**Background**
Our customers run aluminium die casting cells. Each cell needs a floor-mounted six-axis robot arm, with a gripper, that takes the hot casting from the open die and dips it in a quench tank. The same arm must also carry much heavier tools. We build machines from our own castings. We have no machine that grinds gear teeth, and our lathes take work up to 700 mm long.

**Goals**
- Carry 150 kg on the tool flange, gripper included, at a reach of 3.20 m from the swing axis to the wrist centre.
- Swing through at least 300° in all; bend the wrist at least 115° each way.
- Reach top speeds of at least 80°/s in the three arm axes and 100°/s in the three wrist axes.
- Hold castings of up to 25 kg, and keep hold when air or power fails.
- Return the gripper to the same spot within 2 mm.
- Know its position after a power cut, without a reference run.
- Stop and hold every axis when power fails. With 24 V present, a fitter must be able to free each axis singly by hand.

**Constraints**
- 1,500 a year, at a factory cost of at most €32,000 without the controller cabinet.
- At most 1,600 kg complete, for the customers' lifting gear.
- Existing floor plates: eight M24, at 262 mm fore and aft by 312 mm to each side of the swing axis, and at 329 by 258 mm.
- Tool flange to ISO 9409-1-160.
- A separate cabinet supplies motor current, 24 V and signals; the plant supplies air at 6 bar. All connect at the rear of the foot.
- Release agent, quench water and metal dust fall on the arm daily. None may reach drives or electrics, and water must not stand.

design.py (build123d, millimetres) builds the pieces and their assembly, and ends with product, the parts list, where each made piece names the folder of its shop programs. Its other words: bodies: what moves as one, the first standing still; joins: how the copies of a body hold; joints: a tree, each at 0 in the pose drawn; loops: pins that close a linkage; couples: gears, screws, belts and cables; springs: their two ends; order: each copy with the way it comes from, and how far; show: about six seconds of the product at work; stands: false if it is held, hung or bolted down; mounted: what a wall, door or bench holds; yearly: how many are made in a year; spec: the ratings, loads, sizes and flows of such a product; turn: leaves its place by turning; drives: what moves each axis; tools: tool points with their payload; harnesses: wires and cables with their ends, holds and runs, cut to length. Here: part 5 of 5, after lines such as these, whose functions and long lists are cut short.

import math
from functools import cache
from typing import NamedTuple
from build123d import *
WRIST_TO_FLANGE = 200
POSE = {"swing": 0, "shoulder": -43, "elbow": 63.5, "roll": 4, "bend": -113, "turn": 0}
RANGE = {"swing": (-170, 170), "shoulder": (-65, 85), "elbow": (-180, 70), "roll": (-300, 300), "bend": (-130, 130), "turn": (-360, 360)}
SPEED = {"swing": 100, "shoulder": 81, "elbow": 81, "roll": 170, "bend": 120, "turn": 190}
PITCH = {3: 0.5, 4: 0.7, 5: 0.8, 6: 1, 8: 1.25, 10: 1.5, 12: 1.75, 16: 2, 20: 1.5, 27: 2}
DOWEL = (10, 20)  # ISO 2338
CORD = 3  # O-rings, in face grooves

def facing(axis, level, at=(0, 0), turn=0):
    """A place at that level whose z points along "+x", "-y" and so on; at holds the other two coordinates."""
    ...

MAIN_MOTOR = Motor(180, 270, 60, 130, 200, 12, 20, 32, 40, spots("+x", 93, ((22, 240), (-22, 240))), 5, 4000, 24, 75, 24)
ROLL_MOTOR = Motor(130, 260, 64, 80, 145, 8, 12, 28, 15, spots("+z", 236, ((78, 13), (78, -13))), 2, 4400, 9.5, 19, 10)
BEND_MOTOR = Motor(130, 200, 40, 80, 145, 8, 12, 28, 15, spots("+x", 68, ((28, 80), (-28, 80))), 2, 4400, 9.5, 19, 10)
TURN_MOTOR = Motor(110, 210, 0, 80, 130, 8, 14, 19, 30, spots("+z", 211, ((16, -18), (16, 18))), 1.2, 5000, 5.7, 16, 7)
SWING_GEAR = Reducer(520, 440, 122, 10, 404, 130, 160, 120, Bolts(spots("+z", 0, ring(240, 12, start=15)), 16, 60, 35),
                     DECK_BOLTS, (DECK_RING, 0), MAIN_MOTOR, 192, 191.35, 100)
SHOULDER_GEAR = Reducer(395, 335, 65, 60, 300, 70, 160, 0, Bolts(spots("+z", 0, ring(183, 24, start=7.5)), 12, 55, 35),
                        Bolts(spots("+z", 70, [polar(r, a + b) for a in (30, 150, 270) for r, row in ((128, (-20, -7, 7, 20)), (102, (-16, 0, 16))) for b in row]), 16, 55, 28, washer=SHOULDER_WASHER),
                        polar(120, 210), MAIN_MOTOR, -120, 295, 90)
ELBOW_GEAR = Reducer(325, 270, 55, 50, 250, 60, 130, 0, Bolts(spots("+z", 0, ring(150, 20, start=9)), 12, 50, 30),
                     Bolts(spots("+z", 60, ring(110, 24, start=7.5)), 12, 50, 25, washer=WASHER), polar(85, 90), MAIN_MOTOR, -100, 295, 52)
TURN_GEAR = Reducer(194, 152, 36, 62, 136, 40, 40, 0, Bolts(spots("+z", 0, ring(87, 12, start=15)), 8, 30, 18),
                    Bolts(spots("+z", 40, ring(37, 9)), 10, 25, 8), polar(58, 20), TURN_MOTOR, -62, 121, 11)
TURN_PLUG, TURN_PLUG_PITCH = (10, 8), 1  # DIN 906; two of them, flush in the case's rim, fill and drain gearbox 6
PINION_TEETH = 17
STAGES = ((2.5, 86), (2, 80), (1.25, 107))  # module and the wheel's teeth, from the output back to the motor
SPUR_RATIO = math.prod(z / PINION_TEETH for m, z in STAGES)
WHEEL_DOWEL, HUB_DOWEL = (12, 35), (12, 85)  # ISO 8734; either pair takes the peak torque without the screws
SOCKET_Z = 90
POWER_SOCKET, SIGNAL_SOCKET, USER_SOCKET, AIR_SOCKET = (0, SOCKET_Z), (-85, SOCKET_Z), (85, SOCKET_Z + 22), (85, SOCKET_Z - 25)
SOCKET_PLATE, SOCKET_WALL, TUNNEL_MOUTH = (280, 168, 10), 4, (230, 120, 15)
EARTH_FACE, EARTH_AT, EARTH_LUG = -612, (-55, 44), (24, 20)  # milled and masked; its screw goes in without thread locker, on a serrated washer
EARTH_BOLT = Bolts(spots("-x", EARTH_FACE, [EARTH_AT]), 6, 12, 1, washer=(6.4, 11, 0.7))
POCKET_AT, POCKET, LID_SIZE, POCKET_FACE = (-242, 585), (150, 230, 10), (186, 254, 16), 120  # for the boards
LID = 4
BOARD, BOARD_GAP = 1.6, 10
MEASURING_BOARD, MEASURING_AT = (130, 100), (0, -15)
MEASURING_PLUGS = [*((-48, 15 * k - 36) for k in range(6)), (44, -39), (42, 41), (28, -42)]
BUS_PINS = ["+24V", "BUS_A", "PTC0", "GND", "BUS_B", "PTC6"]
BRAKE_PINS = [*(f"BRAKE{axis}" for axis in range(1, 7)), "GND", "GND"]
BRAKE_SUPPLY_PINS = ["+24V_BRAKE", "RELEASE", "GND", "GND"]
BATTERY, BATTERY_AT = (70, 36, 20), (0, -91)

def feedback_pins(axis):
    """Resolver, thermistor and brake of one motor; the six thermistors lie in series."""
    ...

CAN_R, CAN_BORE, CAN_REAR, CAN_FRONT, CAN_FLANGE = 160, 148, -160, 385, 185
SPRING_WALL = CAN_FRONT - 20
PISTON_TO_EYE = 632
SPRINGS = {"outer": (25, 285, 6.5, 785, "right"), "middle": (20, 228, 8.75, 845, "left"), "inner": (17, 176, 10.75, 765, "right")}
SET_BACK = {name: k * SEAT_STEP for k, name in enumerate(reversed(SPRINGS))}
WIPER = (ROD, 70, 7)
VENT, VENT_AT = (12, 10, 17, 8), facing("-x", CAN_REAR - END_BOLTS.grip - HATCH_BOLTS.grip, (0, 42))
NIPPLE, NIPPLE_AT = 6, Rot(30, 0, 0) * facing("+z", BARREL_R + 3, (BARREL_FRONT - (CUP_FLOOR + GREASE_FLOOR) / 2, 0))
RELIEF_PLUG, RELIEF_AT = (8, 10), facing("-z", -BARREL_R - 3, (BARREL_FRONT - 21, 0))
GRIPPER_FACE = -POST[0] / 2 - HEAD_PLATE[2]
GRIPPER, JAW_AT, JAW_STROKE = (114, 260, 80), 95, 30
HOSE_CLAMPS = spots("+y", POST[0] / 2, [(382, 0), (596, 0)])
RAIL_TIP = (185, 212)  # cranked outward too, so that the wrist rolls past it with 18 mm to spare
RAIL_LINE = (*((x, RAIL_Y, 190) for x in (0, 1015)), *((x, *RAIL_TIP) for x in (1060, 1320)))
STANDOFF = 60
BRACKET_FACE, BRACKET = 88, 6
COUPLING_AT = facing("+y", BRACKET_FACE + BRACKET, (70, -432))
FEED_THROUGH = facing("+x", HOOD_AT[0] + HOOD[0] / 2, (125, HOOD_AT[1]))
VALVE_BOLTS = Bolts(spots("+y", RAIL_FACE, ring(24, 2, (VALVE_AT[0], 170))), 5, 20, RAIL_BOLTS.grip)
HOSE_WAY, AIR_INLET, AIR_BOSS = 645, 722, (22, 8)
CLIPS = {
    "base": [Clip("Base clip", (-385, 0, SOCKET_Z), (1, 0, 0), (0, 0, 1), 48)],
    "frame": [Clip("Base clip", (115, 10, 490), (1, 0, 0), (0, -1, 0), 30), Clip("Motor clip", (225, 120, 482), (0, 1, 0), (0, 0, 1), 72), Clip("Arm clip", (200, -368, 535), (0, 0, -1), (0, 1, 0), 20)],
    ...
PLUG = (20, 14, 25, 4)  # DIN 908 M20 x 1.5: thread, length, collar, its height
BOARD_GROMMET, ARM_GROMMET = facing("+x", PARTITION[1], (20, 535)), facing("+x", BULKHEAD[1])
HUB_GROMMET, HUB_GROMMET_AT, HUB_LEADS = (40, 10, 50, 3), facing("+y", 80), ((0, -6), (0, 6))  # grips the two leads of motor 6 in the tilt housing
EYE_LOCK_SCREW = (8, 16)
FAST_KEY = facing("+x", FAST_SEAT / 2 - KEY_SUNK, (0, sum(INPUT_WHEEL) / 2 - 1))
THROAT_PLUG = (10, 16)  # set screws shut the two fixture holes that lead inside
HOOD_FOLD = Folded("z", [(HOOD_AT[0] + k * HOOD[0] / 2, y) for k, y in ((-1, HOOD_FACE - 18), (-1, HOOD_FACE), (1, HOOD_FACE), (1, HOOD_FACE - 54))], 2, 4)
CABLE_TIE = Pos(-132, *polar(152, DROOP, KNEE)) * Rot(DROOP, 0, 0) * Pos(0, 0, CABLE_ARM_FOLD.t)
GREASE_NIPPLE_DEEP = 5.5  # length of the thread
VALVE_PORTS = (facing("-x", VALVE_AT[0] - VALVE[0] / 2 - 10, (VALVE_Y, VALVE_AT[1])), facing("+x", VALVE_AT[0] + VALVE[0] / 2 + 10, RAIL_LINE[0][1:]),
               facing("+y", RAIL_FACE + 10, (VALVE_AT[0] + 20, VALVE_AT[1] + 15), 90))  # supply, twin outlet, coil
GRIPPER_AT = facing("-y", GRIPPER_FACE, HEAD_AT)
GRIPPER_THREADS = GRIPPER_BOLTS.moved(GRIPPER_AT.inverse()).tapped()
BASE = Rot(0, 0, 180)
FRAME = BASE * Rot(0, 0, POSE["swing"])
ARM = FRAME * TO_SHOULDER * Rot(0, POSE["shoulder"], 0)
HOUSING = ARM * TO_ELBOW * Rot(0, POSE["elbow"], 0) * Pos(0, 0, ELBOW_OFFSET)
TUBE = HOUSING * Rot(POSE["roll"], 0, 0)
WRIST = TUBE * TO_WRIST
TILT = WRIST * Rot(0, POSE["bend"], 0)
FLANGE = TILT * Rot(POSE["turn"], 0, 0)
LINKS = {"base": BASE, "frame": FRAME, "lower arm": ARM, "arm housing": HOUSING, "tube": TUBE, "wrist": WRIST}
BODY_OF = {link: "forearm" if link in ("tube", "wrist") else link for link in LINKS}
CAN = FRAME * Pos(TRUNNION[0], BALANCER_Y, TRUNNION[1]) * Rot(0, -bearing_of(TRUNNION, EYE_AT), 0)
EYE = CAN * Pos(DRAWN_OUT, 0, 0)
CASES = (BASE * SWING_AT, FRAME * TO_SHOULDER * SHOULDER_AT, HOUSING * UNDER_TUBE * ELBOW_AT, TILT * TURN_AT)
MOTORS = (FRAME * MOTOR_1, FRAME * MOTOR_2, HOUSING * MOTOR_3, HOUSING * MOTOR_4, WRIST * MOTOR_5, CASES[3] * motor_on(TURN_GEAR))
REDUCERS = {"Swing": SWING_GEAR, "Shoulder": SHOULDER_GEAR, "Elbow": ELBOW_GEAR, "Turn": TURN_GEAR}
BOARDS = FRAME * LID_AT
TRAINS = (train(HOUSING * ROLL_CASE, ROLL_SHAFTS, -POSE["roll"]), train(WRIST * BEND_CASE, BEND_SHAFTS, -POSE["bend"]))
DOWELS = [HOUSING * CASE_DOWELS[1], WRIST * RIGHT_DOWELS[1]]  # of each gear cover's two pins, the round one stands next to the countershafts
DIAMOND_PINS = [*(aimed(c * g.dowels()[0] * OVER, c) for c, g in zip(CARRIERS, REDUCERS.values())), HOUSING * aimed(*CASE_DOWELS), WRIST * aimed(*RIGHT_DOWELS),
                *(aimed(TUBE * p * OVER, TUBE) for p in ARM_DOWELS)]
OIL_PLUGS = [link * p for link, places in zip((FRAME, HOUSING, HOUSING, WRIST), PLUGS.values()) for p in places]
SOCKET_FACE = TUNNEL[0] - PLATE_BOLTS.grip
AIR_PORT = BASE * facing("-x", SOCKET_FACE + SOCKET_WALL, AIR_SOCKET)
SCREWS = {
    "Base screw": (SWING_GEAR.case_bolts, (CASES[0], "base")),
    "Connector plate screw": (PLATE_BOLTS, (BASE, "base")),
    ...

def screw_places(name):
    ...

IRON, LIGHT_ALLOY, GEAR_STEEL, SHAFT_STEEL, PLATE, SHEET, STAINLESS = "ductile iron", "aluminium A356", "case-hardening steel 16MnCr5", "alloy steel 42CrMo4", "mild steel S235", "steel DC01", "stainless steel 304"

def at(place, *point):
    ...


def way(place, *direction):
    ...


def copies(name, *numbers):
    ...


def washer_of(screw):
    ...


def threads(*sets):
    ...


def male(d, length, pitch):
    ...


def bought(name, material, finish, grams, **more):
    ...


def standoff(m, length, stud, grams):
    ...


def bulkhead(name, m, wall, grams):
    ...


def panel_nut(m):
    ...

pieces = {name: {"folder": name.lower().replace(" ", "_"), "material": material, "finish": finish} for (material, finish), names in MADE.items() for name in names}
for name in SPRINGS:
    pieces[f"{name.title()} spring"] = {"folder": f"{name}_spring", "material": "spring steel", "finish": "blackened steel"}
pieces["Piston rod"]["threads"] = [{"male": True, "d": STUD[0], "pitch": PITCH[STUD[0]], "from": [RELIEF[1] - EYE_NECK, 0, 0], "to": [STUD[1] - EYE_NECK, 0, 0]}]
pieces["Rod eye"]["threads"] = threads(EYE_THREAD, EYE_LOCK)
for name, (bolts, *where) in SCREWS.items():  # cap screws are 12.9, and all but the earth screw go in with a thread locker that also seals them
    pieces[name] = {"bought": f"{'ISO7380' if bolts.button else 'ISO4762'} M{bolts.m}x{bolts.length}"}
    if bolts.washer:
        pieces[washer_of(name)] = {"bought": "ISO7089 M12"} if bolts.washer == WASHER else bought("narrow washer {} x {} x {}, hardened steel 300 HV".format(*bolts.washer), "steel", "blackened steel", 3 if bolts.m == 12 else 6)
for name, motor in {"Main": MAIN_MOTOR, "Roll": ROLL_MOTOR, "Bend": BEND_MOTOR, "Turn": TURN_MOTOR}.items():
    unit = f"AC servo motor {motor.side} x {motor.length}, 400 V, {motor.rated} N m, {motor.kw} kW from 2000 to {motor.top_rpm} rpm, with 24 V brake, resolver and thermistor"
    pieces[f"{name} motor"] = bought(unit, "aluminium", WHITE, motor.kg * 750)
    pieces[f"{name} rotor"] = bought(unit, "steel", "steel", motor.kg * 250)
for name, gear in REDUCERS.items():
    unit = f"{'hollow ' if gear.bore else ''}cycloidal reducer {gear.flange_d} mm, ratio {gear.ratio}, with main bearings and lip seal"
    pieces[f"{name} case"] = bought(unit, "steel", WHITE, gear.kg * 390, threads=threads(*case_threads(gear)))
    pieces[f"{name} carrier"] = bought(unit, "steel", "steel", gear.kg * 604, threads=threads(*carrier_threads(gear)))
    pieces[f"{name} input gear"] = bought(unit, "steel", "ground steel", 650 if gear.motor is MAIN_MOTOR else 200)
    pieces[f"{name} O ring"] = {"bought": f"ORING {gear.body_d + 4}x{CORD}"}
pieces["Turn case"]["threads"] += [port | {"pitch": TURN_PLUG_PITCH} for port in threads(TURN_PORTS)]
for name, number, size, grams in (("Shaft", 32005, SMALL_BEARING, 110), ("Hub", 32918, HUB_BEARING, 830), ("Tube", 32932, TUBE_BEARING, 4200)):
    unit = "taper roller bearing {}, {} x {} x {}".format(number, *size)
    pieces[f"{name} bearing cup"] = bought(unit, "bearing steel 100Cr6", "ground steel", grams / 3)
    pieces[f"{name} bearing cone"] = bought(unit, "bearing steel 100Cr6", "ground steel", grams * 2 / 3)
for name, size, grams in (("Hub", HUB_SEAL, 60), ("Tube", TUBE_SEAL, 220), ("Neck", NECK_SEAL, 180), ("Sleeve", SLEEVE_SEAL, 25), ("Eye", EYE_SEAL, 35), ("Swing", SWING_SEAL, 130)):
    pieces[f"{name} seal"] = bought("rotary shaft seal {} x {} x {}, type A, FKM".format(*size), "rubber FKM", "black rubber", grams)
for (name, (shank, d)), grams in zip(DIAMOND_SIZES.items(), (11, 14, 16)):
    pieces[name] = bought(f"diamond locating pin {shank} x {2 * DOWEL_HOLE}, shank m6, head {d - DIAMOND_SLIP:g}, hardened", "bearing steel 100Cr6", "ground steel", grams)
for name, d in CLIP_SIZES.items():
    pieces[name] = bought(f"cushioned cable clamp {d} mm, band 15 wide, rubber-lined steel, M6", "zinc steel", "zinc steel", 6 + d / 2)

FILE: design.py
GRIPPER_UNIT = "parallel gripper with double-acting air cylinder, pilot-operated check valves and hardened serrated jaws, 30 mm a jaw, 2500 N at 6 bar"
pieces |= {
    "Eye outer ring": bought("spherical roller bearing BS2-2208-2RS, 40 x 80 x 28, sealed", "bearing steel 100Cr6", "ground steel", 210),
    "Eye inner ring": bought("spherical roller bearing BS2-2208-2RS, 40 x 80 x 28, sealed", "bearing steel 100Cr6", "ground steel", 310),
    "Rod bush": bought("wrapped composite bush 60 x 65 x 40", "steel", "bronze", 150),
    "Trunnion bush": bought("wrapped composite bush 50 x 55 x 25", "steel", "bronze", 80),
    "Shaft shim": bought("shim ring DIN988 37 x 47 x 0.5, steel", "steel", "steel", 3),
    "Hub shim": bought("shim ring DIN988 90 x 110 x 0.5, steel", "steel", "steel", 12),
    "Damper sleeve": bought("spacer sleeve for M6, 6.4 x 10 x 18, steel", "steel", "zinc steel", 7),
    "Shoulder damper sleeve": bought("spacer sleeve for M6, 6.4 x 10 x 60, steel", "steel", "zinc steel", 22),
    "Rod wiper": bought("rod wiper {} x {} x {}/10, steel case, FKM lip".format(*WIPER), "rubber FKM", "black rubber", 20),
    "Vent": bought("membrane vent M12x1.5, IP67, with captive seal", STAINLESS, "stainless steel", 12, threads=male(*VENT[:2], 1.5)),
    "Vent nut": panel_nut(VENT[0]),
    "Grease nipple": bought("grease nipple M6, DIN 71412 A, straight", "zinc steel", "zinc steel", 3.1, threads=male(NIPPLE, GREASE_NIPPLE_DEEP, PITCH[NIPPLE])),
    "Relief plug": {"bought": "ISO4026 M{}x{}".format(*RELIEF_PLUG)},
    "Earth washer": bought("serrated lock washer DIN 6798 A, {} x {} x {}".format(*EARTH_BOLT.washer), "steel", "zinc steel", 0.3),
    "Hub grommet": bought("split sealing grommet for a 40 mm hole, 2 cables", "rubber NBR", "black rubber", 22),
    "Main motor O ring": {"bought": f"ORING {MAIN_MOTOR.pilot + 4}x{CORD}"},
    "Wrist motor O ring": {"bought": f"ORING {ROLL_MOTOR.pilot + 4}x{CORD}"},
    "Dowel": {"bought": "ISO2338 {}x{}".format(*DOWEL)},
    "Roll dowel": bought("hardened dowel pin {} x {}, ISO 8734".format(*WHEEL_DOWEL), "bearing steel 100Cr6", "ground steel", 26),
    "Bend dowel": bought("hardened dowel pin {} x {}, ISO 8734".format(*HUB_DOWEL), "bearing steel 100Cr6", "ground steel", 70),
    "Eye set screw": {"bought": "ISO4026 M{}x{}".format(*EYE_LOCK_SCREW)},
    "Throat plug": {"bought": "ISO4026 M{}x{}".format(*THROAT_PLUG)},
    "Board grommet": bought("split sealing grommet for a 40 mm hole, 8 cables", "rubber NBR", "black rubber", 25),
    "Arm grommet": bought("split sealing grommet for a 40 mm hole, 4 cables", "rubber NBR", "black rubber", 30),
    "Key": bought("parallel key DIN6885 A 8 x 7 x 16, steel C45", "steel C45", "steel", 6),
    "Oil plug": bought("screw plug DIN908 M20x1.5, steel, hexagon socket 10, with captive seal", PLATE, "zinc steel", 42, threads=male(*PLUG[:2], PITCH[PLUG[0]])),
    "Turn plug": bought("taper screw plug DIN906 M10x1, steel, hexagon socket 5", PLATE, "zinc steel", 3.5, threads=male(*TURN_PLUG, TURN_PLUG_PITCH)),
    "Standoff": standoff(10, STANDOFF, 14, 100),
    "Hood standoff": standoff(6, STANDOFF, BRACKET, 38),
    "Board standoff": standoff(3, BOARD_GAP, LID, 2),
    "Battery": bought("lithium thionyl chloride battery pack 3.6 V 7.2 Ah, primary, fused", "ABS", "black plastic", 80),
    "Power socket": bought("modular heavy-duty bulkhead socket, size 16 B, 12 poles of 40 A and 16 of 10 A, 830 V, its six earth poles bridged to the frame", "aluminium", "grey paint", 210),
    "Signal socket": bought("M23 flange socket, 12 poles, 160 V 7 A", "brass", "nickel", 60),
    "Gripper": bought(GRIPPER_UNIT, "aluminium", "dark grey paint", 7000, threads=threads(GRIPPER_THREADS)),
    "Jaw": bought(GRIPPER_UNIT, "steel", "dark grey paint", 2500),
    "Valve": bought("bistable 5/2 spool valve, G3/8, two coils 24 V DC 3 W and pressure switch on one M12 socket, with fittings and silencers", "aluminium", "black plastic", 330, threads=threads(VALVE_BOLTS.tapped())),
    "Air coupling": bought("hose coupling 12 to 19 mm, 16 bar", "brass", "nickel", 220),
    "Air inlet": bulkhead("bulkhead air fitting M20x1.5, 12 mm tube", 20, SOCKET_WALL, 80),
    "Air inlet nut": panel_nut(20),
    "Feed-through": bulkhead("M12 panel feed-through M16x1.5, 4 poles, 60 V 4 A", 16, HOOD_FOLD.t, 35),
    "Feed-through nut": panel_nut(16),
    "Hose clamp": bought("pipe clamp DIN 3015, 28 mm, with cover plate", "aluminium", "aluminium", 130),
}
pieces["Access plug"] = pieces["Drain plug"] = pieces["Oil plug"]

DAMPER_PARTS = ("Damper", "Damper sleeve", "Damper plate")
CLIP_COPIES = {link: [f"{c.name}-{[d for group in CLIPS.values() for d in group if d.name == c.name].index(c) + 1}" for c in CLIPS[link]] for link in CLIPS}
bodies = {
    "base": ["Base-1", "Bottom cover-1", "Connector plate-1", "Plate gasket-1", "Access plug-1", "Power socket-1", *copies("Signal socket", 1, 2), "Air inlet-1", "Air inlet nut-1", "Swing case-1", "Swing O ring-1", "Swing seal-1"],
    "frame": ["Frame-1", "Cable guide-1", "Stop pin-1", "Board lid-1", "Lid gasket-1", "Button membrane-1", "Button guard-1", "Measuring board-1", "Brake board-1", "Battery-1", *copies("Board standoff", *range(1, 9)),
              *copies("Trunnion pin", 1, 2), "Swing carrier-1", "Shoulder case-1", "Shoulder O ring-1", *copies("Main motor", 1, 2), *copies("Main motor O ring", 1, 2), "Diamond pin-1",
              *copies("Oil plug", 1, 2, 3, 4), *copies("Access plug", 2, 3), "Board grommet-1", *copies("Standoff", 1, 2, 3), "Panel strap-1", "Front panel-1", "Rear panel-1", "Far panel-1", "Drip shelf-1"],
    "can": ["Balancer can-1", "End plate-1", "End hatch-1", "Hatch gasket-1", "Vent-1", "Vent nut-1", "Drain plug-1", "Rod guide-1", "Rod wiper-1",
            *copies("Rod bush", 1, 2), *copies("Trunnion bush", 1, 2), *(f"{name.title()} spring-1" for name in SPRINGS)],
    "rod": ["Piston rod-1", "Piston-1", "Rod eye-1", "Eye outer ring-1", "Eye seal-1", "Eye set screw-1"],
    "lower arm": ["Lower arm-1", "Shoulder carrier-1", "Elbow carrier-1", "Eye shaft-1", "Eye inner ring-1", "Eye spacer-1", *copies("Boss cap", 1, 2, 3, 4),
                  *(copy for name in (*DAMPER_PARTS, "Shoulder damper", "Shoulder damper sleeve") for copy in copies(name, 1, 2)), *copies("Damper plate", 7, 8), *copies("Diamond pin", 2, 3)],
    "arm housing": ["Arm housing-1", "Gear cover-1", "Elbow case-1", "Elbow O ring-1", "Main motor-3", "Main motor O ring-3", "Roll motor-1", "Wrist motor O ring-1",
                    *copies("Shaft bearing cup", 1, 2, 3, 4), *copies("Bearing liner", 1, 2), *copies("Shaft shim", 1, 2), "Hub bearing cup-1", "Tube bearing cup-1", "Hub seal-1", "Tube seal-1", "Sleeve seal-1", "Dowel-1", "Diamond pin-5",
                    "Neck seal-1", "Grease nipple-1", "Relief plug-1",
                    *copies("Oil plug", 5, 6, 7, 8), "Rail plate-1", "Rail beam-1", "Rail crank-1", "Rail tip-1", "Elbow bracket-1", "Elbow hood-1", *copies("Standoff", 4, 5), *copies("Hood standoff", 1, 2, 3, 4),
                    "Hose clamp-3", "Air coupling-1", "Feed-through-1", "Feed-through nut-1", "Valve-1", "Cable arm-1"],
    "forearm": ["Arm tube-1", "Spindle-1", *copies("Window cover", 1, 2), "Extender-1", "Wrist housing-1", "Wrist cable cover-1", "Wrist gear cover-1", "Output wheel-1", "Cable sleeve-1",
                "Hub bearing cone-1", "Hub shim-1", "Tube bearing cone-1", *copies("Shaft bearing cup", 5, 6, 7, 8), *copies("Shaft shim", 3, 4), *copies("Hub bearing cup", 2, 3), *copies("Hub seal", 2, 3), "Bend motor-1",
                *copies("Bearing liner", 3, 4, 5, 6), *copies("Roll dowel", 1, 2), *copies("Spindle pin", 1, 2), "Arm grommet-1", "Wrist gasket-1", *copies("Throat plug", 1, 2),
                "Wrist motor O ring-2", "Dowel-2", *copies("Diamond pin", 6, 7, 8), *copies("Oil plug", 9, 10)],
    "tilt": ["Tilt housing-1", "Motor cap-1", "Cap gasket-1", "Drive hub-1", *copies("Bend dowel", 1, 2), "Cable hub-1", "Output wheel-2", *copies("Hub bearing cone", 2, 3), "Hub shim-2", "Turn case-1", "Turn O ring-1", "Turn motor-1", "Wrist motor O ring-3",
             "Hub grommet-1", *copies("Turn plug", 1, 2), *(copy for name in DAMPER_PARTS for copy in copies(name, 3, 4, 5, 6))],
    "flange": ["Tool flange-1", "Turn carrier-1", "Diamond pin-4", "Tool dowel-1", "Tool disc-1", "Tool post-1", "Head plate-1", "Gripper-1", "Post plate-1", *copies("Hose clamp", 1, 2)],
    "jaw 1": ["Jaw-1"],
    "jaw 2": ["Jaw-2"],
    "swing motor": ["Main rotor-1", "Swing input gear-1"],
    "shoulder motor": ["Main rotor-2", "Shoulder input gear-1"],
    "elbow motor": ["Main rotor-3", "Elbow input gear-1"],
    "turn motor": ["Turn rotor-1", "Turn input gear-1"],
}
for k, name in enumerate(("roll", "bend")):
    bodies[f"{name} slow shaft"] = [f"Slow shaft-{k + 1}", f"Middle wheel-{k + 1}", *copies("Shaft bearing cone", 4 * k + 1, 4 * k + 3)]
    bodies[f"{name} fast shaft"] = [f"Fast shaft-{k + 1}", f"Input wheel-{k + 1}", f"Key-{k + 1}", *copies("Shaft bearing cone", 4 * k + 2, 4 * k + 4)]
    bodies[f"{name} motor"] = [f"{name.title()} rotor-1", f"Motor pinion-{k + 1}"]
for name in SCREWS:
    for k, (place, body) in enumerate(screw_places(name), 1):
        bodies[body] += [f"{name}-{k}", *[f"{washer_of(name)}-{k}"] * bool(SCREWS[name][0].washer)]
for link, names in CLIP_COPIES.items():
    bodies[BODY_OF[link]] += names

pressed = [("Cable guide-1", "Frame-1"), ("Spindle-1", "Arm tube-1"), ("Cable sleeve-1", "Output wheel-1"), ("Eye outer ring-1", "Rod eye-1"), ("Tube bearing cone-1", "Arm tube-1"),
           *((f"{name} {part}-1", "Arm housing-1") for name in ("Tube", "Hub") for part in ("seal", "bearing cup")), ("Sleeve seal-1", "Gear cover-1"), *((f"Boss cap-{k}", "Lower arm-1") for k in (1, 2, 3, 4)),
           *(pair for k in (1, 2) for pair in ((f"Rod bush-{k}", "Rod guide-1"), (f"Trunnion bush-{k}", "Balancer can-1"), (f"Hub seal-{k + 1}", "Wrist housing-1"), (f"Hub bearing cup-{k + 1}", "Wrist housing-1"))),
           *zip(copies("Diamond pin", *range(1, 9)), ("Frame-1", *2 * ["Lower arm-1"], "Tool flange-1", "Arm housing-1", "Wrist housing-1", "Arm tube-1", "Extender-1")),
           ("Dowel-1", "Arm housing-1"), ("Dowel-2", "Wrist housing-1"), ("Tool dowel-1", "Tool flange-1"), ("Eye seal-1", "Rod eye-1"), ("Board grommet-1", "Frame-1"), ("Arm grommet-1", "Extender-1"),
           ("Hub grommet-1", "Tilt housing-1"), ("Neck seal-1", "Arm housing-1"), ("Swing seal-1", "Swing case-1"), ("Rod wiper-1", "Rod guide-1"), *((f"Spindle pin-{k}", "Arm tube-1") for k in (1, 2)),
           *((f"{name} dowel-{k}", seat) for name, seat in (("Roll", "Spindle-1"), ("Bend", "Tilt housing-1")) for k in (1, 2)),
           *((f"Bearing liner-{2 * n + k}", seat) for n, seat in enumerate(("Gear cover-1", "Wrist housing-1", "Wrist gear cover-1")) for k in (1, 2)),
           # Spindle, wheels and pinions are shrunk together, the pinions by the motor's maker; the keyed input gears are held by a centre screw
           *(names[1::-1] for body, names in bodies.items() if body.endswith(("motor", "shaft")))]
welded = [("Tool post-1", "Tool disc-1"), ("Head plate-1", "Tool post-1"), ("Rail beam-1", "Rail plate-1"), ("Rail crank-1", "Rail beam-1"), ("Rail tip-1", "Rail crank-1")]  # MIG


def hinge(name, on, moves, place, *axis):
    joint = {"name": name, "type": "hinge", "on": on, "moves": moves, "at": at(place), "axis": way(place, *axis)}
    return joint | ({"range": [limit - POSE[name] for limit in RANGE[name]]} if name in RANGE else {})

joints = [
    hinge("swing", "base", "frame", CASES[0]),
    hinge("shoulder", "frame", "lower arm", CASES[1], 0, 0, -1),
    hinge("elbow", "lower arm", "arm housing", CASES[2], 0, 0, -1),
    hinge("roll", "arm housing", "forearm", HOUSING, 1, 0, 0),
    hinge("bend", "forearm", "tilt", WRIST, 0, 1, 0),
    hinge("turn", "tilt", "flange", CASES[3]),
    hinge("balancer rock", "frame", "can", CAN, 0, 1, 0),
    {"name": "balancer stroke", "type": "slide", "on": "can", "moves": "rod", "at": at(CAN, CAN_FRONT, 0, 0), "axis": way(CAN, 1, 0, 0)},
    *(hinge(f"{name} motor", on, f"{name} motor", place) for name, on, place in zip(RANGE, ("frame", "frame", "arm housing", "arm housing", "forearm", "tilt"), MOTORS)),
    *(hinge(f"{name} {shaft} shaft", on, f"{name} {shaft} shaft", place, 0, 0, -1) for name, on, t in zip(("roll", "bend"), ("arm housing", "forearm"), TRAINS) for shaft, place in zip(("slow", "fast"), t[1:])),
    *({"name": f"jaw {k}", "type": "slide", "on": "flange", "moves": f"jaw {k}", "at": at(FLANGE * GRIPPER_AT, 0, side * JAW_AT, GRIPPER[2] - 22),
       "axis": way(FLANGE * GRIPPER_AT, 0, -side, 0), "range": [0, JAW_STROKE]} for k, side in ((1, 1), (2, -1))),
]
couples = [{"follows": f"{name.lower()} motor", "drive": name.lower(), "ratio": -gear.ratio, "between": [f"{name} input gear-1", f"{name} carrier-1"], "unit": True} for name, gear in REDUCERS.items()]
for k, name in enumerate(("roll", "bend"), 1):
    chain = (name, f"{name} slow shaft", f"{name} fast shaft", f"{name} motor")
    meshes = (("Slow shaft", "Output wheel"), ("Fast shaft", "Middle wheel"), ("Motor pinion", "Input wheel"))
    couples += [{"follows": b, "drive": a, "ratio": -count / PINION_TEETH, "between": [f"{pinion}-{k}", f"{wheel}-{k}"]} for a, b, (module, count), (pinion, wheel) in zip(chain, chain[1:], STAGES, meshes)]


def drive(joint, name, k, motor, ratio, efficiency):
    return {"joint": joint, "by": [f"{name} motor-{k}", f"{name} rotor-{k}"], "rated": round(motor.rated * ratio * efficiency, -1), "peak": round(motor.peak * ratio * efficiency, -1), "speed": SPEED[joint], "brake": True}


# The balancer leaves the shoulder's drive 4.6 of 13.1 kN m at full reach, and 5.3 at most, or 5.7 with the payload's centre 270 mm ahead of the flange, under its rated 6.02.
# In axes 2 and 3 the current limit holds the peak at 17 and 15.9 kN m, to spare the rubber stops.
# At full speed motors 1 to 6 turn at 3190, 3980, 3980, 4250, 3000 and 3830 rpm; the rated torques hold up to 2000 rpm.
drives = [drive("swing", "Main", 1, MAIN_MOTOR, SWING_GEAR.ratio, 0.85), drive("shoulder", "Main", 2, MAIN_MOTOR._replace(peak=67.6), SHOULDER_GEAR.ratio, 0.85), drive("elbow", "Main", 3, MAIN_MOTOR._replace(peak=63.5), ELBOW_GEAR.ratio, 0.85),
          drive("roll", "Roll", 1, ROLL_MOTOR, SPUR_RATIO, 0.92), drive("bend", "Bend", 1, BEND_MOTOR, SPUR_RATIO, 0.92), drive("turn", "Turn", 1, TURN_MOTOR, TURN_GEAR.ratio, 0.85),
          *({"joint": f"jaw {k}", "by": ["Gripper-1", f"Jaw-{k}"], "rated": 1250, "peak": 1250, "speed": 80} for k in (1, 2))]


# ---------------------------------------------------------------- order of assembly
def put(names, place, travel, *direction):
    return {"put": [names] if isinstance(names, str) else names, "from": way(place, *direction), "travel": travel}


def group(name, first, *steps):
    return {"group": name, "steps": [{"put": [first] if isinstance(first, str) else first}, *steps]}


def lead_in(names, place, *moves):
    return {"put": [names], "path": [way(place, *move) for move in moves]}


def fasten(name, first=1, last=None, travel=0):
    places = screw_places(name)
    return put(copies(name, *range(first, (last or len(places)) + 1)), places[first - 1][0], travel or SCREWS[name][0].length + 5)


def with_washers(name):
    step = fasten(name)
    return [step | {"put": [washer_of(copy) for copy in step["put"]]}, step]


def one_by_one(name, lift, aside):
    """A ring of screws, each after its washer, that come in from outside and then go down into their holes."""
    places = [p for p, body in screw_places(name)]
    middle = sum((p.position for p in places), Vector()) / len(places)
    return [{"put": [f"{piece}-{k}"], "path": [way(p, 0, 0, lift), [round(v, 3) for v in (p.position - middle).normalized() * aside]]}
            for k, p in enumerate(places, 1) for piece in (*[washer_of(name)] * bool(SCREWS[name][0].washer), name)]


def bearing(name, k):
    return [f"{name} bearing cup-{k}", f"{name} bearing cone-{k}"]


def dowel(k):
    return put(f"Dowel-{k}", DOWELS[k - 1], 30)


def diamond_pin(k):
    return put(f"Diamond pin-{k}", DIAMOND_PINS[k - 1], 30)


def plugs(*numbers):
    return put(copies("Oil plug", *numbers), OIL_PLUGS[numbers[0] - 1], 90)


def motor_steps(axis, name, k, pinion, o_ring, *screwed):
    place = MOTORS[axis - 1]
    return [group(f"motor {axis}", [f"{name} motor-{k}", f"{name} rotor-{k}"], put(o_ring, place, 80, 0, 0, -1), put(pinion, place, 60, 0, 0, -1)), lead_in(f"@motor {axis}", place, (0, 0, 80), (0, 200, 0)) if axis == 4 else put(f"@motor {axis}", place, 320),
            fasten(*screwed, travel=310)]


def reducer_steps(name, place, screwed, *more):
    return [group(f"{name} gearbox", [f"{name} case-1", f"{name} carrier-1"], put(f"{name} O ring-1", place, 80, 0, 0, -1), *more), put(f"@{name} gearbox", place, 200), fasten(screwed)]


def train_steps(k, screwed, cover):
    t, n = TRAINS[k], k + 1
    return [put(f"Hub shim-{n}", t[0], 100), put(bearing("Shaft", 4 * k + 1), t[0], 100), put(bearing("Shaft", 4 * k + 2), t[0], 100),
            group(f"fast shaft {n}", f"Fast shaft-{n}", put(f"Key-{n}", t[2] * FAST_KEY, 20), put(f"Input wheel-{n}", t[2], 50, 0, 0, -1)), put(f"@fast shaft {n}", t[0], 100),
            put(f"Output wheel-{n}", t[0], 100), fasten(screwed, travel=120),
            group(f"slow shaft {n}", f"Slow shaft-{n}", put(f"Middle wheel-{n}", t[1], 50)), put(f"@slow shaft {n}", t[0], 110),
            put(bearing("Shaft", 4 * k + 3), t[0], 40), put(bearing("Shaft", 4 * k + 4), t[0], 40), put(copies("Shaft shim", 2 * n - 1, 2 * n), t[0], 40),
            group(f"gear cover {n}", cover, put(copies("Bearing liner", 4 * k + 1, 4 * k + 2), t[0], 70, 0, 0, -1)), put(f"@gear cover {n}", t[0], 90)]


def clip_number(link, k):
    return sum(len(CLIPS[other]) for other in list(CLIPS)[: list(CLIPS).index(link)]) + k + 1


def clip_steps(link, k):
    """A clip goes round the harness once that is drawn in; the first comes through the tunnel's mouth, the second through the frame's cable arch."""
    name, n = CLIP_COPIES[link][k], clip_number(link, k)
    if n == 2:
        return [lead_in(name, FRAME, (0, -60, 0), (-55, 0, 35), (0, -450, 0)), lead_in(f"Clip screw-{n}", FRAME, (0, -100, 0), (-55, 0, 35), (0, -450, 0))]
    return [lead_in(name, BASE, (0, 0, 5), (-260, 0, 0)) if n == 1 else put(name, LINKS[link] * CLIPS[link][k].place(), 180), fasten("Clip screw", n, n, 180)]


FORWARD, BACK, LEFT, RIGHT, DOWN = (1, 0, 0), (-1, 0, 0), (0, 1, 0), (0, -1, 0), (0, 0, -1)
# Locating pins are pressed into the bare links, so that no press force goes through a bearing
order = [
    group("foot", "Base-1", put("Bottom cover-1", BASE, 30, *DOWN), fasten("Bottom cover screw")),
    {"put": ["@foot"]},
    *reducer_steps("Swing", CASES[0], "Base screw", put("Swing seal-1", BASE, 30, *DOWN)),
    group("turning frame", "Frame-1", diamond_pin(1), put("Cable guide-1", FRAME, 60, *DOWN), put("Stop pin-1", FRAME, 80, *DOWN), fasten("Stop pin screw"), fasten("Calibration screw")),
    put("@turning frame", FRAME, 200), *one_by_one("Frame screw", 175, 130), *with_washers("Sunk screw"),
    *(lead_in(name, FRAME, (0, 0, 150), (-60, 0, 0), (0, 200, 0)) for name in copies("Cheek washer", 1, 2)), fasten("Cheek screw", travel=480),
    put(copies("Access plug", 2, 3), FRAME, 30), plugs(1, 2), plugs(3, 4),
    *reducer_steps("Shoulder", CASES[1], "Shoulder case screw"),
    *motor_steps(1, "Main", 1, "Swing input gear-1", "Main motor O ring-1", "Main motor screw", 1, 4),
    *motor_steps(2, "Main", 2, "Shoulder input gear-1", "Main motor O ring-2", "Main motor screw", 5, 8),
    group("arm", "Lower arm-1", diamond_pin(2), diamond_pin(3), *(put(copies(name, 1, 2), ARM, 80, *LEFT) for name in (*DAMPER_PARTS, "Shoulder damper", "Shoulder damper sleeve")), fasten("Damper screw"),
          put(copies("Damper plate", 7, 8), ARM, 60, *LEFT), fasten("Shoulder damper screw"), put(copies("Boss cap", 1, 2, 3, 4), ARM, 30, *LEFT)),
    lead_in("@arm", FRAME, (0, -60, 0), (0, 0, 600)), *with_washers("Shoulder screw"),
    group("guide", "Rod guide-1", put("Rod bush-1", CAN, 50, *BACK), put("Rod bush-2", CAN, 60, *FORWARD), put("Rod wiper-1", CAN, 20, *FORWARD)),
    group("plunger", "Piston rod-1", put("Piston-1", CAN, 40, *BACK), fasten("Piston screw")),
    group("eye", "Rod eye-1", put(["Eye outer ring-1", "Eye inner ring-1"], CAN, 50, *RIGHT), put("Eye seal-1", CAN, 30, *LEFT), put("Eye spacer-1", CAN, 30, *LEFT)),
    group("balancer", "Balancer can-1", put("Trunnion bush-1", CAN, 40, *LEFT), put("Trunnion bush-2", CAN, 40, *RIGHT), put("@guide", CAN, 180, *FORWARD), fasten("Guide screw"),
          *(put(f"{name.title()} spring-1", CAN, 560, *BACK) for name in SPRINGS),
          put("@plunger", CAN, 720, *BACK), put("@eye", CAN, 50, *FORWARD), put("Eye set screw-1", CAN, 30), put("End plate-1", CAN, 30, *BACK), fasten("End plate screw")),  # closed in a press
    put("@balancer", CAN, 750, *BACK),  # a jack on the end plate holds the piston in through the open hatch, until the eye shaft is home
    put("Trunnion pin-1", FRAME, 90, *LEFT), fasten("Pin screw", 1, 4), put("Trunnion pin-2", FRAME, 90, *RIGHT), fasten("Pin screw", 5, 8), put("Eye shaft-1", ARM, 250, *RIGHT), fasten("Pin screw", 9, 12),
    group("hatch", "End hatch-1", put("Vent-1", CAN, 20, *BACK), put("Vent nut-1", CAN, 20, *FORWARD)),
    put("Hatch gasket-1", CAN, 30, *BACK), put("@hatch", CAN, 30, *BACK), fasten("Hatch screw"), put("Drain plug-1", CAN, 30, *BACK),
    group("tube shaft", "Arm tube-1", diamond_pin(7), put(copies("Spindle pin", 1, 2), TUBE, 30, *BACK), put("Spindle-1", TUBE, 110, *BACK), fasten("Spindle screw", travel=420),
          put(copies("Roll dowel", 1, 2), TUBE, 30, *BACK), put("Tube seal-1", TUBE, 520, *BACK), put("Tube bearing cone-1", TUBE, 520, *BACK)),
    group("upper arm", "Arm housing-1", dowel(1), diamond_pin(5), *reducer_steps("Elbow", CASES[2], "Elbow case screw"),
          *motor_steps(3, "Main", 3, "Elbow input gear-1", "Main motor O ring-3", "Main motor screw", 9, 12), plugs(5, 6),
          put("Grease nipple-1", HOUSING * NIPPLE_AT, 20), put("Relief plug-1", HOUSING * RELIEF_AT, 20), put("Neck seal-1", TUBE, 100, *FORWARD),
          put("Tube bearing cup-1", TUBE, 80, *FORWARD), put("@tube shaft", TUBE, 540, *FORWARD), put("Hub seal-1", TUBE, 120, *BACK), put(bearing("Hub", 1), TUBE, 120, *BACK),
          *train_steps(0, "Roll wheel screw", "Gear cover-1"), fasten("Gear cover screw"), put("Cable sleeve-1", TUBE, 120, *BACK),
          put("Sleeve seal-1", TUBE, 30, *BACK), plugs(7, 8), *motor_steps(4, "Roll", 1, "Motor pinion-1", "Wrist motor O ring-1", "Wrist motor screw", 1, 4), fasten("Spare screw")),
    put("@upper arm", ARM, 300, *LEFT), *with_washers("Elbow screw"),
    group("extension", "Extender-1", diamond_pin(8)), put("@extension", TUBE, 40, *FORWARD), *one_by_one("Extender screw", 55, 30),
    group("axis 6", ["Turn case-1", "Turn carrier-1"], put("Turn plug-1", TILT, 20), put("Turn plug-2", TILT, 20, *DOWN),
          put("Turn O ring-1", TILT, 80, *BACK), *motor_steps(6, "Turn", 1, "Turn input gear-1", "Wrist motor O ring-3", "Turn motor screw")),
    group("tilt unit", "Tilt housing-1", put("@axis 6", TILT, 300, *FORWARD), fasten("Turn case screw"), fasten("Lug screw"),
          *(put(copies(name, *pair), TILT, 40, *side) for pair, side in (((3, 4), LEFT), ((5, 6), RIGHT)) for name in DAMPER_PARTS), fasten("Wrist damper screw", 1, 2), fasten("Wrist damper screw", 3, 4)),
    group("wrist", "Wrist housing-1", dowel(2), diamond_pin(6), put(copies("Bearing liner", 3, 4), WRIST, 100, *RIGHT), put(copies("Throat plug", 1, 2), WRIST, 400, *FORWARD),
          put("Hub seal-2", WRIST, 80, *RIGHT), put(bearing("Hub", 2), WRIST, 80, *RIGHT), put("Hub seal-3", WRIST, 60, *LEFT), put(bearing("Hub", 3), WRIST, 60, *LEFT),
          put("@tilt unit", WRIST, 350, *FORWARD), put("Drive hub-1", WRIST, 90, *RIGHT), put(copies("Bend dowel", 1, 2), WRIST, 100, *RIGHT), put("Cable hub-1", WRIST, 70, *LEFT), fasten("Hub screw"),
          *train_steps(1, "Bend wheel screw", "Wrist gear cover-1"), fasten("Wrist cover screw"), plugs(9, 10),
          *motor_steps(5, "Bend", 1, "Motor pinion-2", "Wrist motor O ring-2", "Wrist motor screw", 5, 8)),
    put("@wrist", WRIST, 40, *FORWARD), *one_by_one("Wrist screw", 50, 30), group("output flange", "Tool flange-1", diamond_pin(4)), put("@output flange", FLANGE, 40, *FORWARD), fasten("Flange screw"),
    put(copies("Standoff", 4, 5), HOUSING, 30, *LEFT), put("Elbow bracket-1", HOUSING, 250, *LEFT), fasten("Bracket screw"),
    put(copies("Hood standoff", 1, 2, 3, 4), HOUSING, 30, *LEFT), group("hood", "Elbow hood-1", put("Feed-through-1", HOUSING, 30, *BACK), put("Feed-through nut-1", HOUSING, 30, *FORWARD)),
    put("@hood", HOUSING, 200, *LEFT), fasten("Hood screw"), lead_in("Cable arm-1", HOUSING, (0, 5, 0), (0, 200, -100)), fasten("Cable arm screw", travel=150),
    group("coupling", "Hose clamp-3", put("Air coupling-1", HOUSING, 70, *FORWARD)), put("@coupling", HOUSING, 100, *LEFT), fasten("Hose clamp screw", 5, 6),
    lead_in("Board grommet-1", FRAME, (60, 0, 0), (0, 0, -40), (0, -90, 0)), lead_in("Arm grommet-1", TUBE, (170, 0, 0), (0, 200, 0)), put("Hub grommet-1", TILT, 100, *LEFT),
    *(step for link in CLIPS for k in range(len(CLIPS[link])) for step in clip_steps(link, k)), put("Access plug-1", BASE, 30),
    group("sockets", "Connector plate-1", put(["Power socket-1", *copies("Signal socket", 1, 2)], BASE, 30, *BACK), fasten("Socket screw"),
          put("Air inlet-1", BASE, 50, *FORWARD), put("Air inlet nut-1", BASE, 40, *BACK)),
    put("Earth washer-1", BASE, 80, *BACK), fasten("Earth screw", travel=80), put("Plate gasket-1", BASE, 30, *BACK), put("@sockets", BASE, 50, *BACK), fasten("Connector plate screw"),
    group("boards", "Board lid-1", put(copies("Board standoff", *range(1, 9)), BOARDS, 20), put(["Measuring board-1", "Brake board-1"], BOARDS, 30), fasten("Board screw"),
          put("Battery-1", BOARDS, 40), fasten("Battery screw"), put("Button membrane-1", BOARDS, 20, *DOWN), put("Button guard-1", BOARDS, 20, *DOWN), fasten("Guard screw")),
    put("Lid gasket-1", FRAME, 30, *LEFT), put("@boards", FRAME, 60, *LEFT), fasten("Lid screw"),
    put("Cap gasket-1", TILT, 80, *BACK), put("Motor cap-1", TILT, 80, *BACK), fasten("Motor cap screw"),
    put("Wrist gasket-1", WRIST, 60, *LEFT), put("Wrist cable cover-1", WRIST, 60, *LEFT), fasten("Cable cover screw"),
    put("Window cover-1", TUBE, 40, *LEFT), fasten("Window screw", 1, 3), put("Window cover-2", TUBE, 40, *RIGHT), fasten("Window screw", 4, 6),
    group("rail", "Rail beam-1", put("Rail plate-1", HOUSING, 20, *LEFT), put("Rail crank-1", HOUSING, 40, *FORWARD), put("Rail tip-1", HOUSING, 40, *FORWARD),
          put("Valve-1", HOUSING, 40, *RIGHT), fasten("Valve screw")),
    put("@rail", HOUSING, 200, *LEFT), fasten("Rail screw"),
    group("tool", "Tool disc-1", put("Tool post-1", FLANGE, 20, *FORWARD), put("Head plate-1", FLANGE, 20, *RIGHT), put(copies("Hose clamp", 1, 2), FLANGE, 30, *LEFT), fasten("Hose clamp screw", 1, 4),
          put("Post plate-1", FLANGE, 20, *LEFT), fasten("Post plate screw")),
    put("Tool dowel-1", FLANGE, 30, *FORWARD), put("@tool", FLANGE, 40, *FORWARD), *one_by_one("Tool screw", 50, 30),
    put(["Gripper-1", "Jaw-1", "Jaw-2"], FLANGE, 60, *RIGHT), fasten("Gripper screw"),
    put("Drip shelf-1", FRAME, 300, *LEFT), fasten("Shelf screw"), put("Panel strap-1", FRAME, 350, *LEFT), fasten("Strap screw"),
    put(["Front panel-1", "Rear panel-1"], FRAME, 200, *LEFT), fasten("Panel screw"),
    put(copies("Standoff", 1, 2, 3), FRAME, 30, *RIGHT), put("Far panel-1", FRAME, 30, *RIGHT), fasten("Far panel screw"),
]

# ---------------------------------------------------------------- wiring
# The controller stands in a cabinet of its own. Its doubled stop circuit opens RELEASE, which closes all brakes; the drives hold the arm until they have closed, and are then cut.
# PE reaches each motor's case, and so its link, by its own core. The socket's frame bridges these six, and a 6 mm2 lead bonds it to the base.
# Through axis 1 the power cables have no jackets: their fine-stranded cores (820 degrees a metre) lie loose in a copper braid, which joins their screens to the socket.
# The signals go beside them in thin screened pairs (500 degrees a metre); 390 mm lie on the axis, and take 440.
# Through axis 5 the leads of motor 6 are loose PTFE cores (2100 degrees a metre), the signals twisted in pairs, each lead in a copper braid; 87 mm lie on the axis, and take 1500.
# Rails, all from the cabinet and fused there:
#   six drives on a 600 V link, 420 V three-phase at most: 14 A (44 A peak, held at 39 and 37 A in axes 2 and 3) to motors 1 to 3 on 4 x 4 mm2 and M23 plugs; 6 A to motors 4 and 5 on 4 x 1 mm2 and 4.4 A to motor 6
#   on 4 x 0.75 mm2, with M17 plugs; all these plugs are for 630 V, and those under the cap of motor 6 for 600 V
#   RELEASE and +24V_BRAKE, 24 V 4.3 A: power socket, brake board (diode, or button and transistor; a 1.25 A fuse for each brake), measuring board, and each motor's feedback cable
#   +24V, 0.2 A behind 1 A, with RS-485 and the thermistor loop: signal socket to the measuring board, which makes 5 V; the 3.6 V battery behind it keeps the controller and the resolvers' excitation going
#   GRIP and LET_GO, 24 V 0.13 A, the pressure switch AIR_OK, and air at 6 bar: user socket and air inlet to the elbow, and on to the gripper's valve
MOTOR_AMPS, MOTOR_CORES = (14, 14, 14, 6, 6, 4.4), (4, 4, 4, 1, 1, 0.75)
VALVE_NETS = ["GRIP", "LET_GO", "VALVE_0V", "AIR_OK"]
MAIN_PLUGS, WRIST_PLUGS = {"power": "M23 4", "feedback": "M17 12"}, {"power": "M17 4", "feedback": "M12 12"}
COLOURS = ("white", "brown", "green", "yellow", "grey", "pink", "blue", "red", "black", "violet")


def plug(on, by, place, **more):
    return {"on": on, "by": by, "at": at(place), "out": way(place), "row": way(place, *FORWARD), **more}


def clipped(link, k):
    place = LINKS[link] * CLIPS[link][k].place()
    return {"by": CLIP_COPIES[link][k], "at": at(place), "along": way(place, *LEFT), "after": f"Clip screw-{clip_number(link, k)}"}


def hold(place, point, along, **more):
    return {"at": at(place, *point), "along": way(place, *along), **more}


def run(place, *via, **more):
    return {"via": [at(place, *v) if isinstance(v, tuple) else v for v in via], **more}


def cable(kind, start, end, nets, amps, first=1):
    return {"kind": f"{len(nets)}x{kind} robot cable", "from": start, "to": end, "cores": [[net, str(first + k), str(k + 1), COLOURS[k], amps] for k, net in enumerate(nets)]}


def pairs(start, end, nets, amps):
    half = len(nets) // 2
    return [{"kind": "2x0.14 screened robot cable", "from": start, "to": end, "cores": [[nets[k], str(k + 1), str(k + 1), COLOURS[k], amps] for k in (n, n + half)]} for n in range(half)]


def motor_cables(axis):
    phases = [[f"{phase}{axis}", str(3 * axis + k - 2), phase, colour, MOTOR_AMPS[axis - 1]] for k, (phase, colour) in enumerate(zip("UVW", ("brown", "black", "grey")))]
    signals = [[net, str(k), str(k), colour, 0.8 if k in (5, 10) else 0.02] for k, (net, colour) in enumerate(zip(feedback_pins(axis), COLOURS), 1)]
    return [{"kind": f"4x{MOTOR_CORES[axis - 1]} screened robot cable", "from": "frame fork", "to": f"power {axis}", "cores": [*phases, ["PE", str(22 + axis), "PE", "green-yellow", 0]]},
            {"kind": f"10x{0.25 if axis < 4 else 0.14} screened robot cable", "from": f"J{axis}", "to": f"feedback {axis}", "cores": signals}]


def bare_cores(jacketed, mm2):
    """A power cable's cores from the socket to where its jacket begins."""
    return [[net, f"drives.{pin}", f"frame fork.{pin}", f"{mm2} mm2 flex 600 V {colour}", amps] for net, pin, far, colour, amps in jacketed["cores"]]


def inline(use, towards, mate):
    """One half of a plug pair of motor 6; both pairs stand behind motor 5, under the cable cover."""
    place = WRIST * facing(towards, 62, (-455, 12 if use == "power" else -10))
    return {"body": "forearm", "by": WRIST_PLUGS[use], "at": at(place), "out": way(place), "mates": mate}


def wrist_lead(k, use, by, size):
    """One lead of motor 6, plugged at both ends: from behind motor 5 through the hub, and along a corner of the motor to its socket under the cap."""
    side = 1 - 2 * k
    return {"name": f"Motor 6 {use}", "after": "Arm grommet-1",
            "ends": {"motor": plug("Turn motor-1", by, MOTORS[5] * TURN_MOTOR.sockets[k], fitted_in_place=True), "arm": inline(use, "+y", f"Robot.{use} 6")},
            "holds": {"wrist": clipped("wrist", k), "hub": hold(TILT * HUB_GROMMET_AT, (*HUB_LEADS[k], -3), DOWN, by="Hub grommet-1", after="Hub grommet-1")},
            "runs": [run(WRIST, "arm", 90, "wrist", 480, (-200, 150, 14 * side), (-60, 168, 8 * side), (-15, 168, 6 * side), "hub", cover="grey braid"),
                     run(TILT, "hub", 240, (0, 62, 30 * side), (-25, 48, 47 * side), (-130, 46, 46 * side), (-156, 32, 34 * side), "motor", cover="grey braid")],
            "wires": [[net, f"arm.{pin}", f"motor.{n}", f"{size} {colour}", amps] for n, (net, first, pin, colour, amps) in enumerate(motor_cables(6)[k]["cores"], 1)]}


SOCKET_BACK = SOCKET_FACE + 15
BRAKE_CABLE = cable("0.75", "frame fork", "brakes", BRAKE_SUPPLY_PINS, 4.3, 19)
COUPLING_ENDS = [HOUSING * COUPLING_AT * facing(side, x, (0, 24)) for side, x in (("+x", 40), ("-x", -40))]
harnesses = [
    {"name": "Robot", "after": "@coupling",
     "ends": {"drives": plug("Power socket-1", "heavy-duty 28", BASE * facing("+x", SOCKET_BACK, POWER_SOCKET), amps=40, fitted_in_place=True),
              "bus": plug("Signal socket-1", "M23 12", BASE * facing("+x", SOCKET_BACK, SIGNAL_SOCKET), keyed="insert at 0 degrees"),
              "user": plug("Signal socket-2", "M23 12", BASE * facing("+x", SOCKET_BACK, USER_SOCKET), keyed="insert at 20 degrees"),
              "air": plug("Air inlet-1", "fitting", AIR_PORT * facing("-z", -24)),
              **{f"J{k}": {"board": "Measuring board-1", "ref": f"J{k}", "keyed": "numbered sleeve and length"} for k in range(1, 8)},
              "frame fork": hold(FRAME, (150, 10, 490), FORWARD, by="strip", body="frame"),
              "brakes": {"board": "Brake board-1", "ref": "J1"},
              **{f"{use} {k}": plug(f"Main motor-{k}", by, MOTORS[k - 1] * socket, keyed="insert coded by axis")
                 for k in (1, 2, 3) for (use, by), socket in zip(MAIN_PLUGS.items(), MAIN_MOTOR.sockets)},
              **{f"{use} {k}": plug(f"{name} motor-1", by, MOTORS[k - 1] * socket)
                 for k, name, motor in ((4, "Roll", ROLL_MOTOR), (5, "Bend", BEND_MOTOR)) for (use, by), socket in zip(WRIST_PLUGS.items(), motor.sockets)},
              **{f"{use} 6": inline(use, "-y", f"Motor 6 {use}.arm") for use in WRIST_PLUGS},
              "elbow user": plug("Feed-through-1", "M12 4", HOUSING * FEED_THROUGH * Pos(0, 0, 24)),
              "elbow air": plug("Air coupling-1", "fitting", COUPLING_ENDS[0])},
     "holds": {**{f"{link} {k + 1}": clipped(link, k) for link in ("base", "frame", "lower arm", "arm housing") for k in range(len(CLIPS[link]))},
               "boards": hold(FRAME * BOARD_GROMMET, (0, 0, -6), DOWN, by="Board grommet-1", after="Board grommet-1"),
               "elbow fork": hold(HOUSING, (138, 172, -25), DOWN, body="arm housing"),
               "user fork": hold(HOUSING, (225, 145, -320), (0.15, -0.1, -1), body="arm housing"),
               "cable arm": hold(HOUSING * CABLE_TIE, (0, 0, 8.5), BACK, tie="Cable arm-1"),
               "bulkhead": hold(TUBE * ARM_GROMMET, (0, 0, -6), (0, 0, 1), by="Arm grommet-1", after="Arm grommet-1")},
     # Loops in the tunnel let the connector plate be held 150 mm off while it is wired
     "runs": [run(BASE, "drives", 330, (-500, -70, 95), (-460, -105, 95), (-430, -60, 92), "base 1", cover="grey braid"), run(BASE, "bus", 360, (-520, -80, 140), (-490, 40, 145), (-440, 50, 125), "base 1"),
              run(BASE, "user", 360, (-520, 80, 135), (-490, -40, 135), (-440, -50, 125), "base 1"), run(BASE, "air", 380, (-520, 115, 50), (-440, 110, 60), (-470, 50, 75), "base 1"),
              run(BASE, "base 1", 990, (-200, 0, 55), (-35, 0, 75), (0, 0, 160), (0, 0, 390), (35, 5, 465), "frame 1", cover="grey braid"), ["frame 1", 35, "frame fork"],
              run(FRAME, "frame fork", 400, (205, 15, 530), (150, 20, 570), "boards", cover="ties"),
              *(run(FRAME, "boards", length, (POCKET_AT[0] + x + 50, 22, POCKET_AT[1] + MEASURING_AT[1] + y), f"J{k}")
                for k, ((x, y), length) in enumerate(zip(MEASURING_PLUGS, (285, 285, 285, 290, 290, 295, 200)), 1)),
              run(FRAME, "boards", 315, (-230, 25, 630), "brakes"),
              run(FRAME, "frame fork", 155, (215, 50, 485), "frame 2"),
              run(FRAME, "frame 2", 275, (240, 200, 545), (205, 190, 618), "power 1"), run(FRAME, "frame 2", 255, (232, 168, 545), (195, 146, 618), "feedback 1"),
              run(FRAME, "frame 2", 305, (248, 250, 505), (293, 320, 570), "power 2"), run(FRAME, "frame 2", 330, (292, 250, 510), (337, 320, 580), "feedback 2"),
              run(FRAME, "frame fork", 485, (215, -60, 468), (210, -200, 440), (200, -320, 455), "frame 3", cover="sleeve"),
              run(FRAME, "frame 3", 450, (240, -385, 640), (335, -350, 740), (320, -275, 825), "lower arm 1", cover="sleeve"),
              run(ARM, "lower arm 1", 485, "lower arm 2", 243, "lower arm 3", 383, "lower arm 4", cover="sleeve"),
              run(HOUSING, "lower arm 4", 930, (-30, -310, -190), (0, -390, -20), (140, -270, 160), "arm housing 1", cover="sleeve"),
              run(HOUSING, "arm housing 1", 292, (170, 80, 150), (148, 152, 85), "arm housing 2", 25, "elbow fork", cover="conduit 36"),
              run(HOUSING, "elbow fork", 314, (150, 170, -110), (187, 160, -211), "user fork", cover="conduit 36"),
              run(HOUSING, "user fork", 165, (190, 130, -375), "elbow user", cover="conduit 12"), run(HOUSING, "user fork", 195, (205, 125, -410), "elbow air", cover="conduit 17"),
              run(HOUSING, "elbow fork", 125, (122, 200, -72), "power 4"), run(HOUSING, "elbow fork", 125, (115, 184, -75), "feedback 4"),
              run(HOUSING, "elbow fork", 310, (170, 222, -100), (217, 262, -177), "power 3"), run(HOUSING, "elbow fork", 250, (165, 222, -90), (195, 262, -133), "feedback 3"),
              run(HOUSING, "elbow fork", 405, (112, 250, -85), (20, 316, -125), (-70, 314, -165), "cable arm", 230, "arm housing 3", cover="ties"),
              run(HOUSING, "arm housing 3", 1840, (-440, 145, -155), (-505, 75, -80), (-440, 5, -5), (-380, 0, 0), (180, 0, 0), CLIPS["tube"][0].at, "bulkhead"),  # 1.4 m of it twists along axis 4
              ["bulkhead", 205, "power 5"], ["bulkhead", 220, "feedback 5"],
              run(WRIST, "bulkhead", 205, (-500, -38, 8), "power 6"), run(WRIST, "bulkhead", 205, (-500, -28, -8), "feedback 6")],
     "cables": [*(c for axis in range(1, 7) for c in motor_cables(axis)),
                BRAKE_CABLE, *pairs("bus", "J7", BUS_PINS, 0.2), *pairs("user", "elbow user", VALVE_NETS, 0.13),
                {"kind": "PU hose 12x8", "d": 12, "from": "air", "to": "elbow air"}],
     "wires": [*(core for axis, mm2 in enumerate(MOTOR_CORES, 1) for core in bare_cores(motor_cables(axis)[0], mm2)), *bare_cores(BRAKE_CABLE, 0.75)]},
    wrist_lead(0, "power", "Micro-Fit 2x2", "0.75 mm2 PTFE flex 600 V"),
    wrist_lead(1, "feedback", "Micro-Fit 2x5", "AWG24 PTFE flex"),
    {"name": "Earth lead", "after": "Earth screw-1",
     "ends": {"a": plug("Power socket-1", "ferrule", BASE * facing("-z", SOCKET_Z - 18, (SOCKET_BACK - 5, 30))),
              "b": plug("Earth screw-1", "ring M6", BASE * facing("+y", EARTH_AT[0], (EARTH_FACE, EARTH_AT[1]), 180))},
     "runs": [run(BASE, "a", 260, (-595, 35, 40), (-535, 20, 36), (-560, -10, 38), "b")],
     "wires": [["PE", "a.1", "b.1", "6 mm2 flex green-yellow"]]},
    {"name": "Brake link", "after": "Battery-1",
     "ends": {"a": {"board": "Brake board-1", "ref": "J2"}, "b": {"board": "Measuring board-1", "ref": "J8"}},
     "runs": [["a", 80, "b"]],
     "wires": [[net, f"a.{k}", f"b.{k}", f"AWG22 {colour}", 2.2 if net == "GND" else 0.8] for k, (net, colour) in enumerate(zip(BRAKE_PINS, COLOURS), 1)]},
    {"name": "Battery lead", "after": "Battery-1",
     "ends": {"a": plug("Battery-1", "lead", BOARDS * Pos(20, BATTERY_AT[1], BATTERY[2])), "b": {"board": "Measuring board-1", "ref": "J9"}},
     "runs": [["a", 80, "b"]],
     "wires": [["VBAT", "a.1", "b.1", "AWG26 red", 0.01], ["GND", "a.2", "b.2", "AWG26 black", 0.01]]},
    {"name": "Valve air",
     "ends": {"a": plug("Air coupling-1", "fitting", COUPLING_ENDS[1]), "b": plug("Valve-1", "fitting", HOUSING * VALVE_PORTS[0])},
     "runs": [run(HOUSING, "a", 1060, (-60, 122, -455), (-183, 128, -518), (-305, 128, -470), (-295, 128, -355), (-200, 122, -180), (-180, 120, -70), (-180, 128, -10), (-190, 128, 130), "b")],
     "cables": [{"kind": "red rubber hose 19x12", "d": 19, "from": "a", "to": "b"}]},
    {"name": "Valve lead",
     "ends": {"a": plug("Feed-through-1", "M12 4", HOUSING * FEED_THROUGH * facing("-z", -18)), "b": plug("Valve-1", "M12 4", HOUSING * VALVE_PORTS[2], exit=way(HOUSING, *BACK))},
     "runs": [run(HOUSING, "a", 900, (-95, 128, -375), (-198, 140, -441), (-231, 146, -401), (-176, 132, -203), (-162, 128, -90), (-150, 130, 20), (-116, 160, 110), "b")],
     "cables": [cable("0.5 grey", "a", "b", VALVE_NETS, 0.13)]},
    {"name": "Gripper air", "after": "Tool screw-6",
     "ends": {"a": plug("Valve-1", "fitting", HOUSING * VALVE_PORTS[1]), "b": plug("Gripper-1", "fitting", FLANGE * facing("+y", GRIPPER_FACE + AIR_BOSS[1], (AIR_INLET, 0)))},
     "holds": {"rail": hold(HOUSING, (RAIL_LINE[3][0] + 5, RAIL_TIP[0], RAIL_TIP[1] - 13.5), (1, 0.3, -1.2), tie="Rail tip-1"),
               **{f"post {k}": hold(FLANGE * p, (0, 0, 24), FORWARD, by=f"Hose clamp-{k}") for k, p in enumerate(HOSE_CLAMPS, 1)}},
     "runs": [run(HOUSING, "a", 1370, *RAIL_LINE[1:3], (RAIL_LINE[3][0] - 30, RAIL_TIP[0] - 5, RAIL_TIP[1] + 5), "rail"),
              run(WRIST, "rail", 1680, (-130, 225, 125), (-12, 225, 55), (40, 225, -49), (112, 215, -150), (150, 130, -150), (135, 70, -20), (60, 65, 160), (-40, 75, 280), "post 1", cover="sleeve"),
              run(FLANGE, "post 1", 216, "post 2", cover="conduit 23"), run(FLANGE, "post 2", 195, (HOSE_WAY - 10, 62, 0), (HOSE_WAY, 33, 0), (HOSE_WAY + 25, -5, 0), (AIR_INLET - 14, 16, 0), "b", cover="sleeve")],
     "cables": [{"kind": "PU hose 6x4", "d": 6, "from": "a", "to": "b"}] * 2},
]

product = {
    "name": "Six-axis foundry robot, 150 kg at 3.20 m",
    "yearly": 1500,
    "pieces": pieces,
    "bodies": bodies,
    "joins": [[a, b, "press"] for a, b in pressed] + [[a, b, "weld"] for a, b in welded] + [["Air coupling-1", "Hose clamp-3", "clamp"]],
    "joints": joints,
    "loops": [{"between": ["rod", "lower arm"], "at": at(EYE), "axis": way(EYE, *LEFT)}],
    "couples": couples,
    "springs": [{"copy": f"{name.title()} spring-1", "from": ["can", at(CAN, SPRING_WALL - SET_BACK[name], 0, 0)], "to": ["rod", at(EYE, -PISTON_TO_EYE - SET_BACK[name], 0, 0)]} for name in SPRINGS],
    "drives": drives,
    "tools": [{"on": "Tool flange-1", "at": at(FLANGE, WRIST_TO_FLANGE, 0, 0), "payload_kg": 150}],  # the gripper and its post count as part of it
    "harnesses": harnesses,
    "order": order,
    "show": [
        {"move": {"swing": 50, "shoulder": 55, "elbow": -55, "roll": -4, "bend": 95, "turn": 90}, "seconds": 1.6},
        {"move": {"jaw 1": JAW_STROKE, "jaw 2": JAW_STROKE}, "seconds": 0.4},
        {"move": {"swing": 10, "shoulder": 25, "elbow": -80, "roll": 90, "bend": 150, "turn": 0}, "seconds": 1.1},
        {"move": {"swing": -55, "shoulder": 80, "elbow": -85, "roll": -4, "bend": 187, "turn": -120}, "seconds": 1.3},
        {"move": {"jaw 1": 0, "jaw 2": 0}, "seconds": 0.4},
        {"move": dict.fromkeys(POSE, 0), "seconds": 1.8},
    ],
    "stands": False,
    "mounted": ["Base-1"],
    "spec": {"grams": 1280000 + 90000},  # 1280 kg of robot, and an estimate of 90 kg for gripper, rail and panels
}
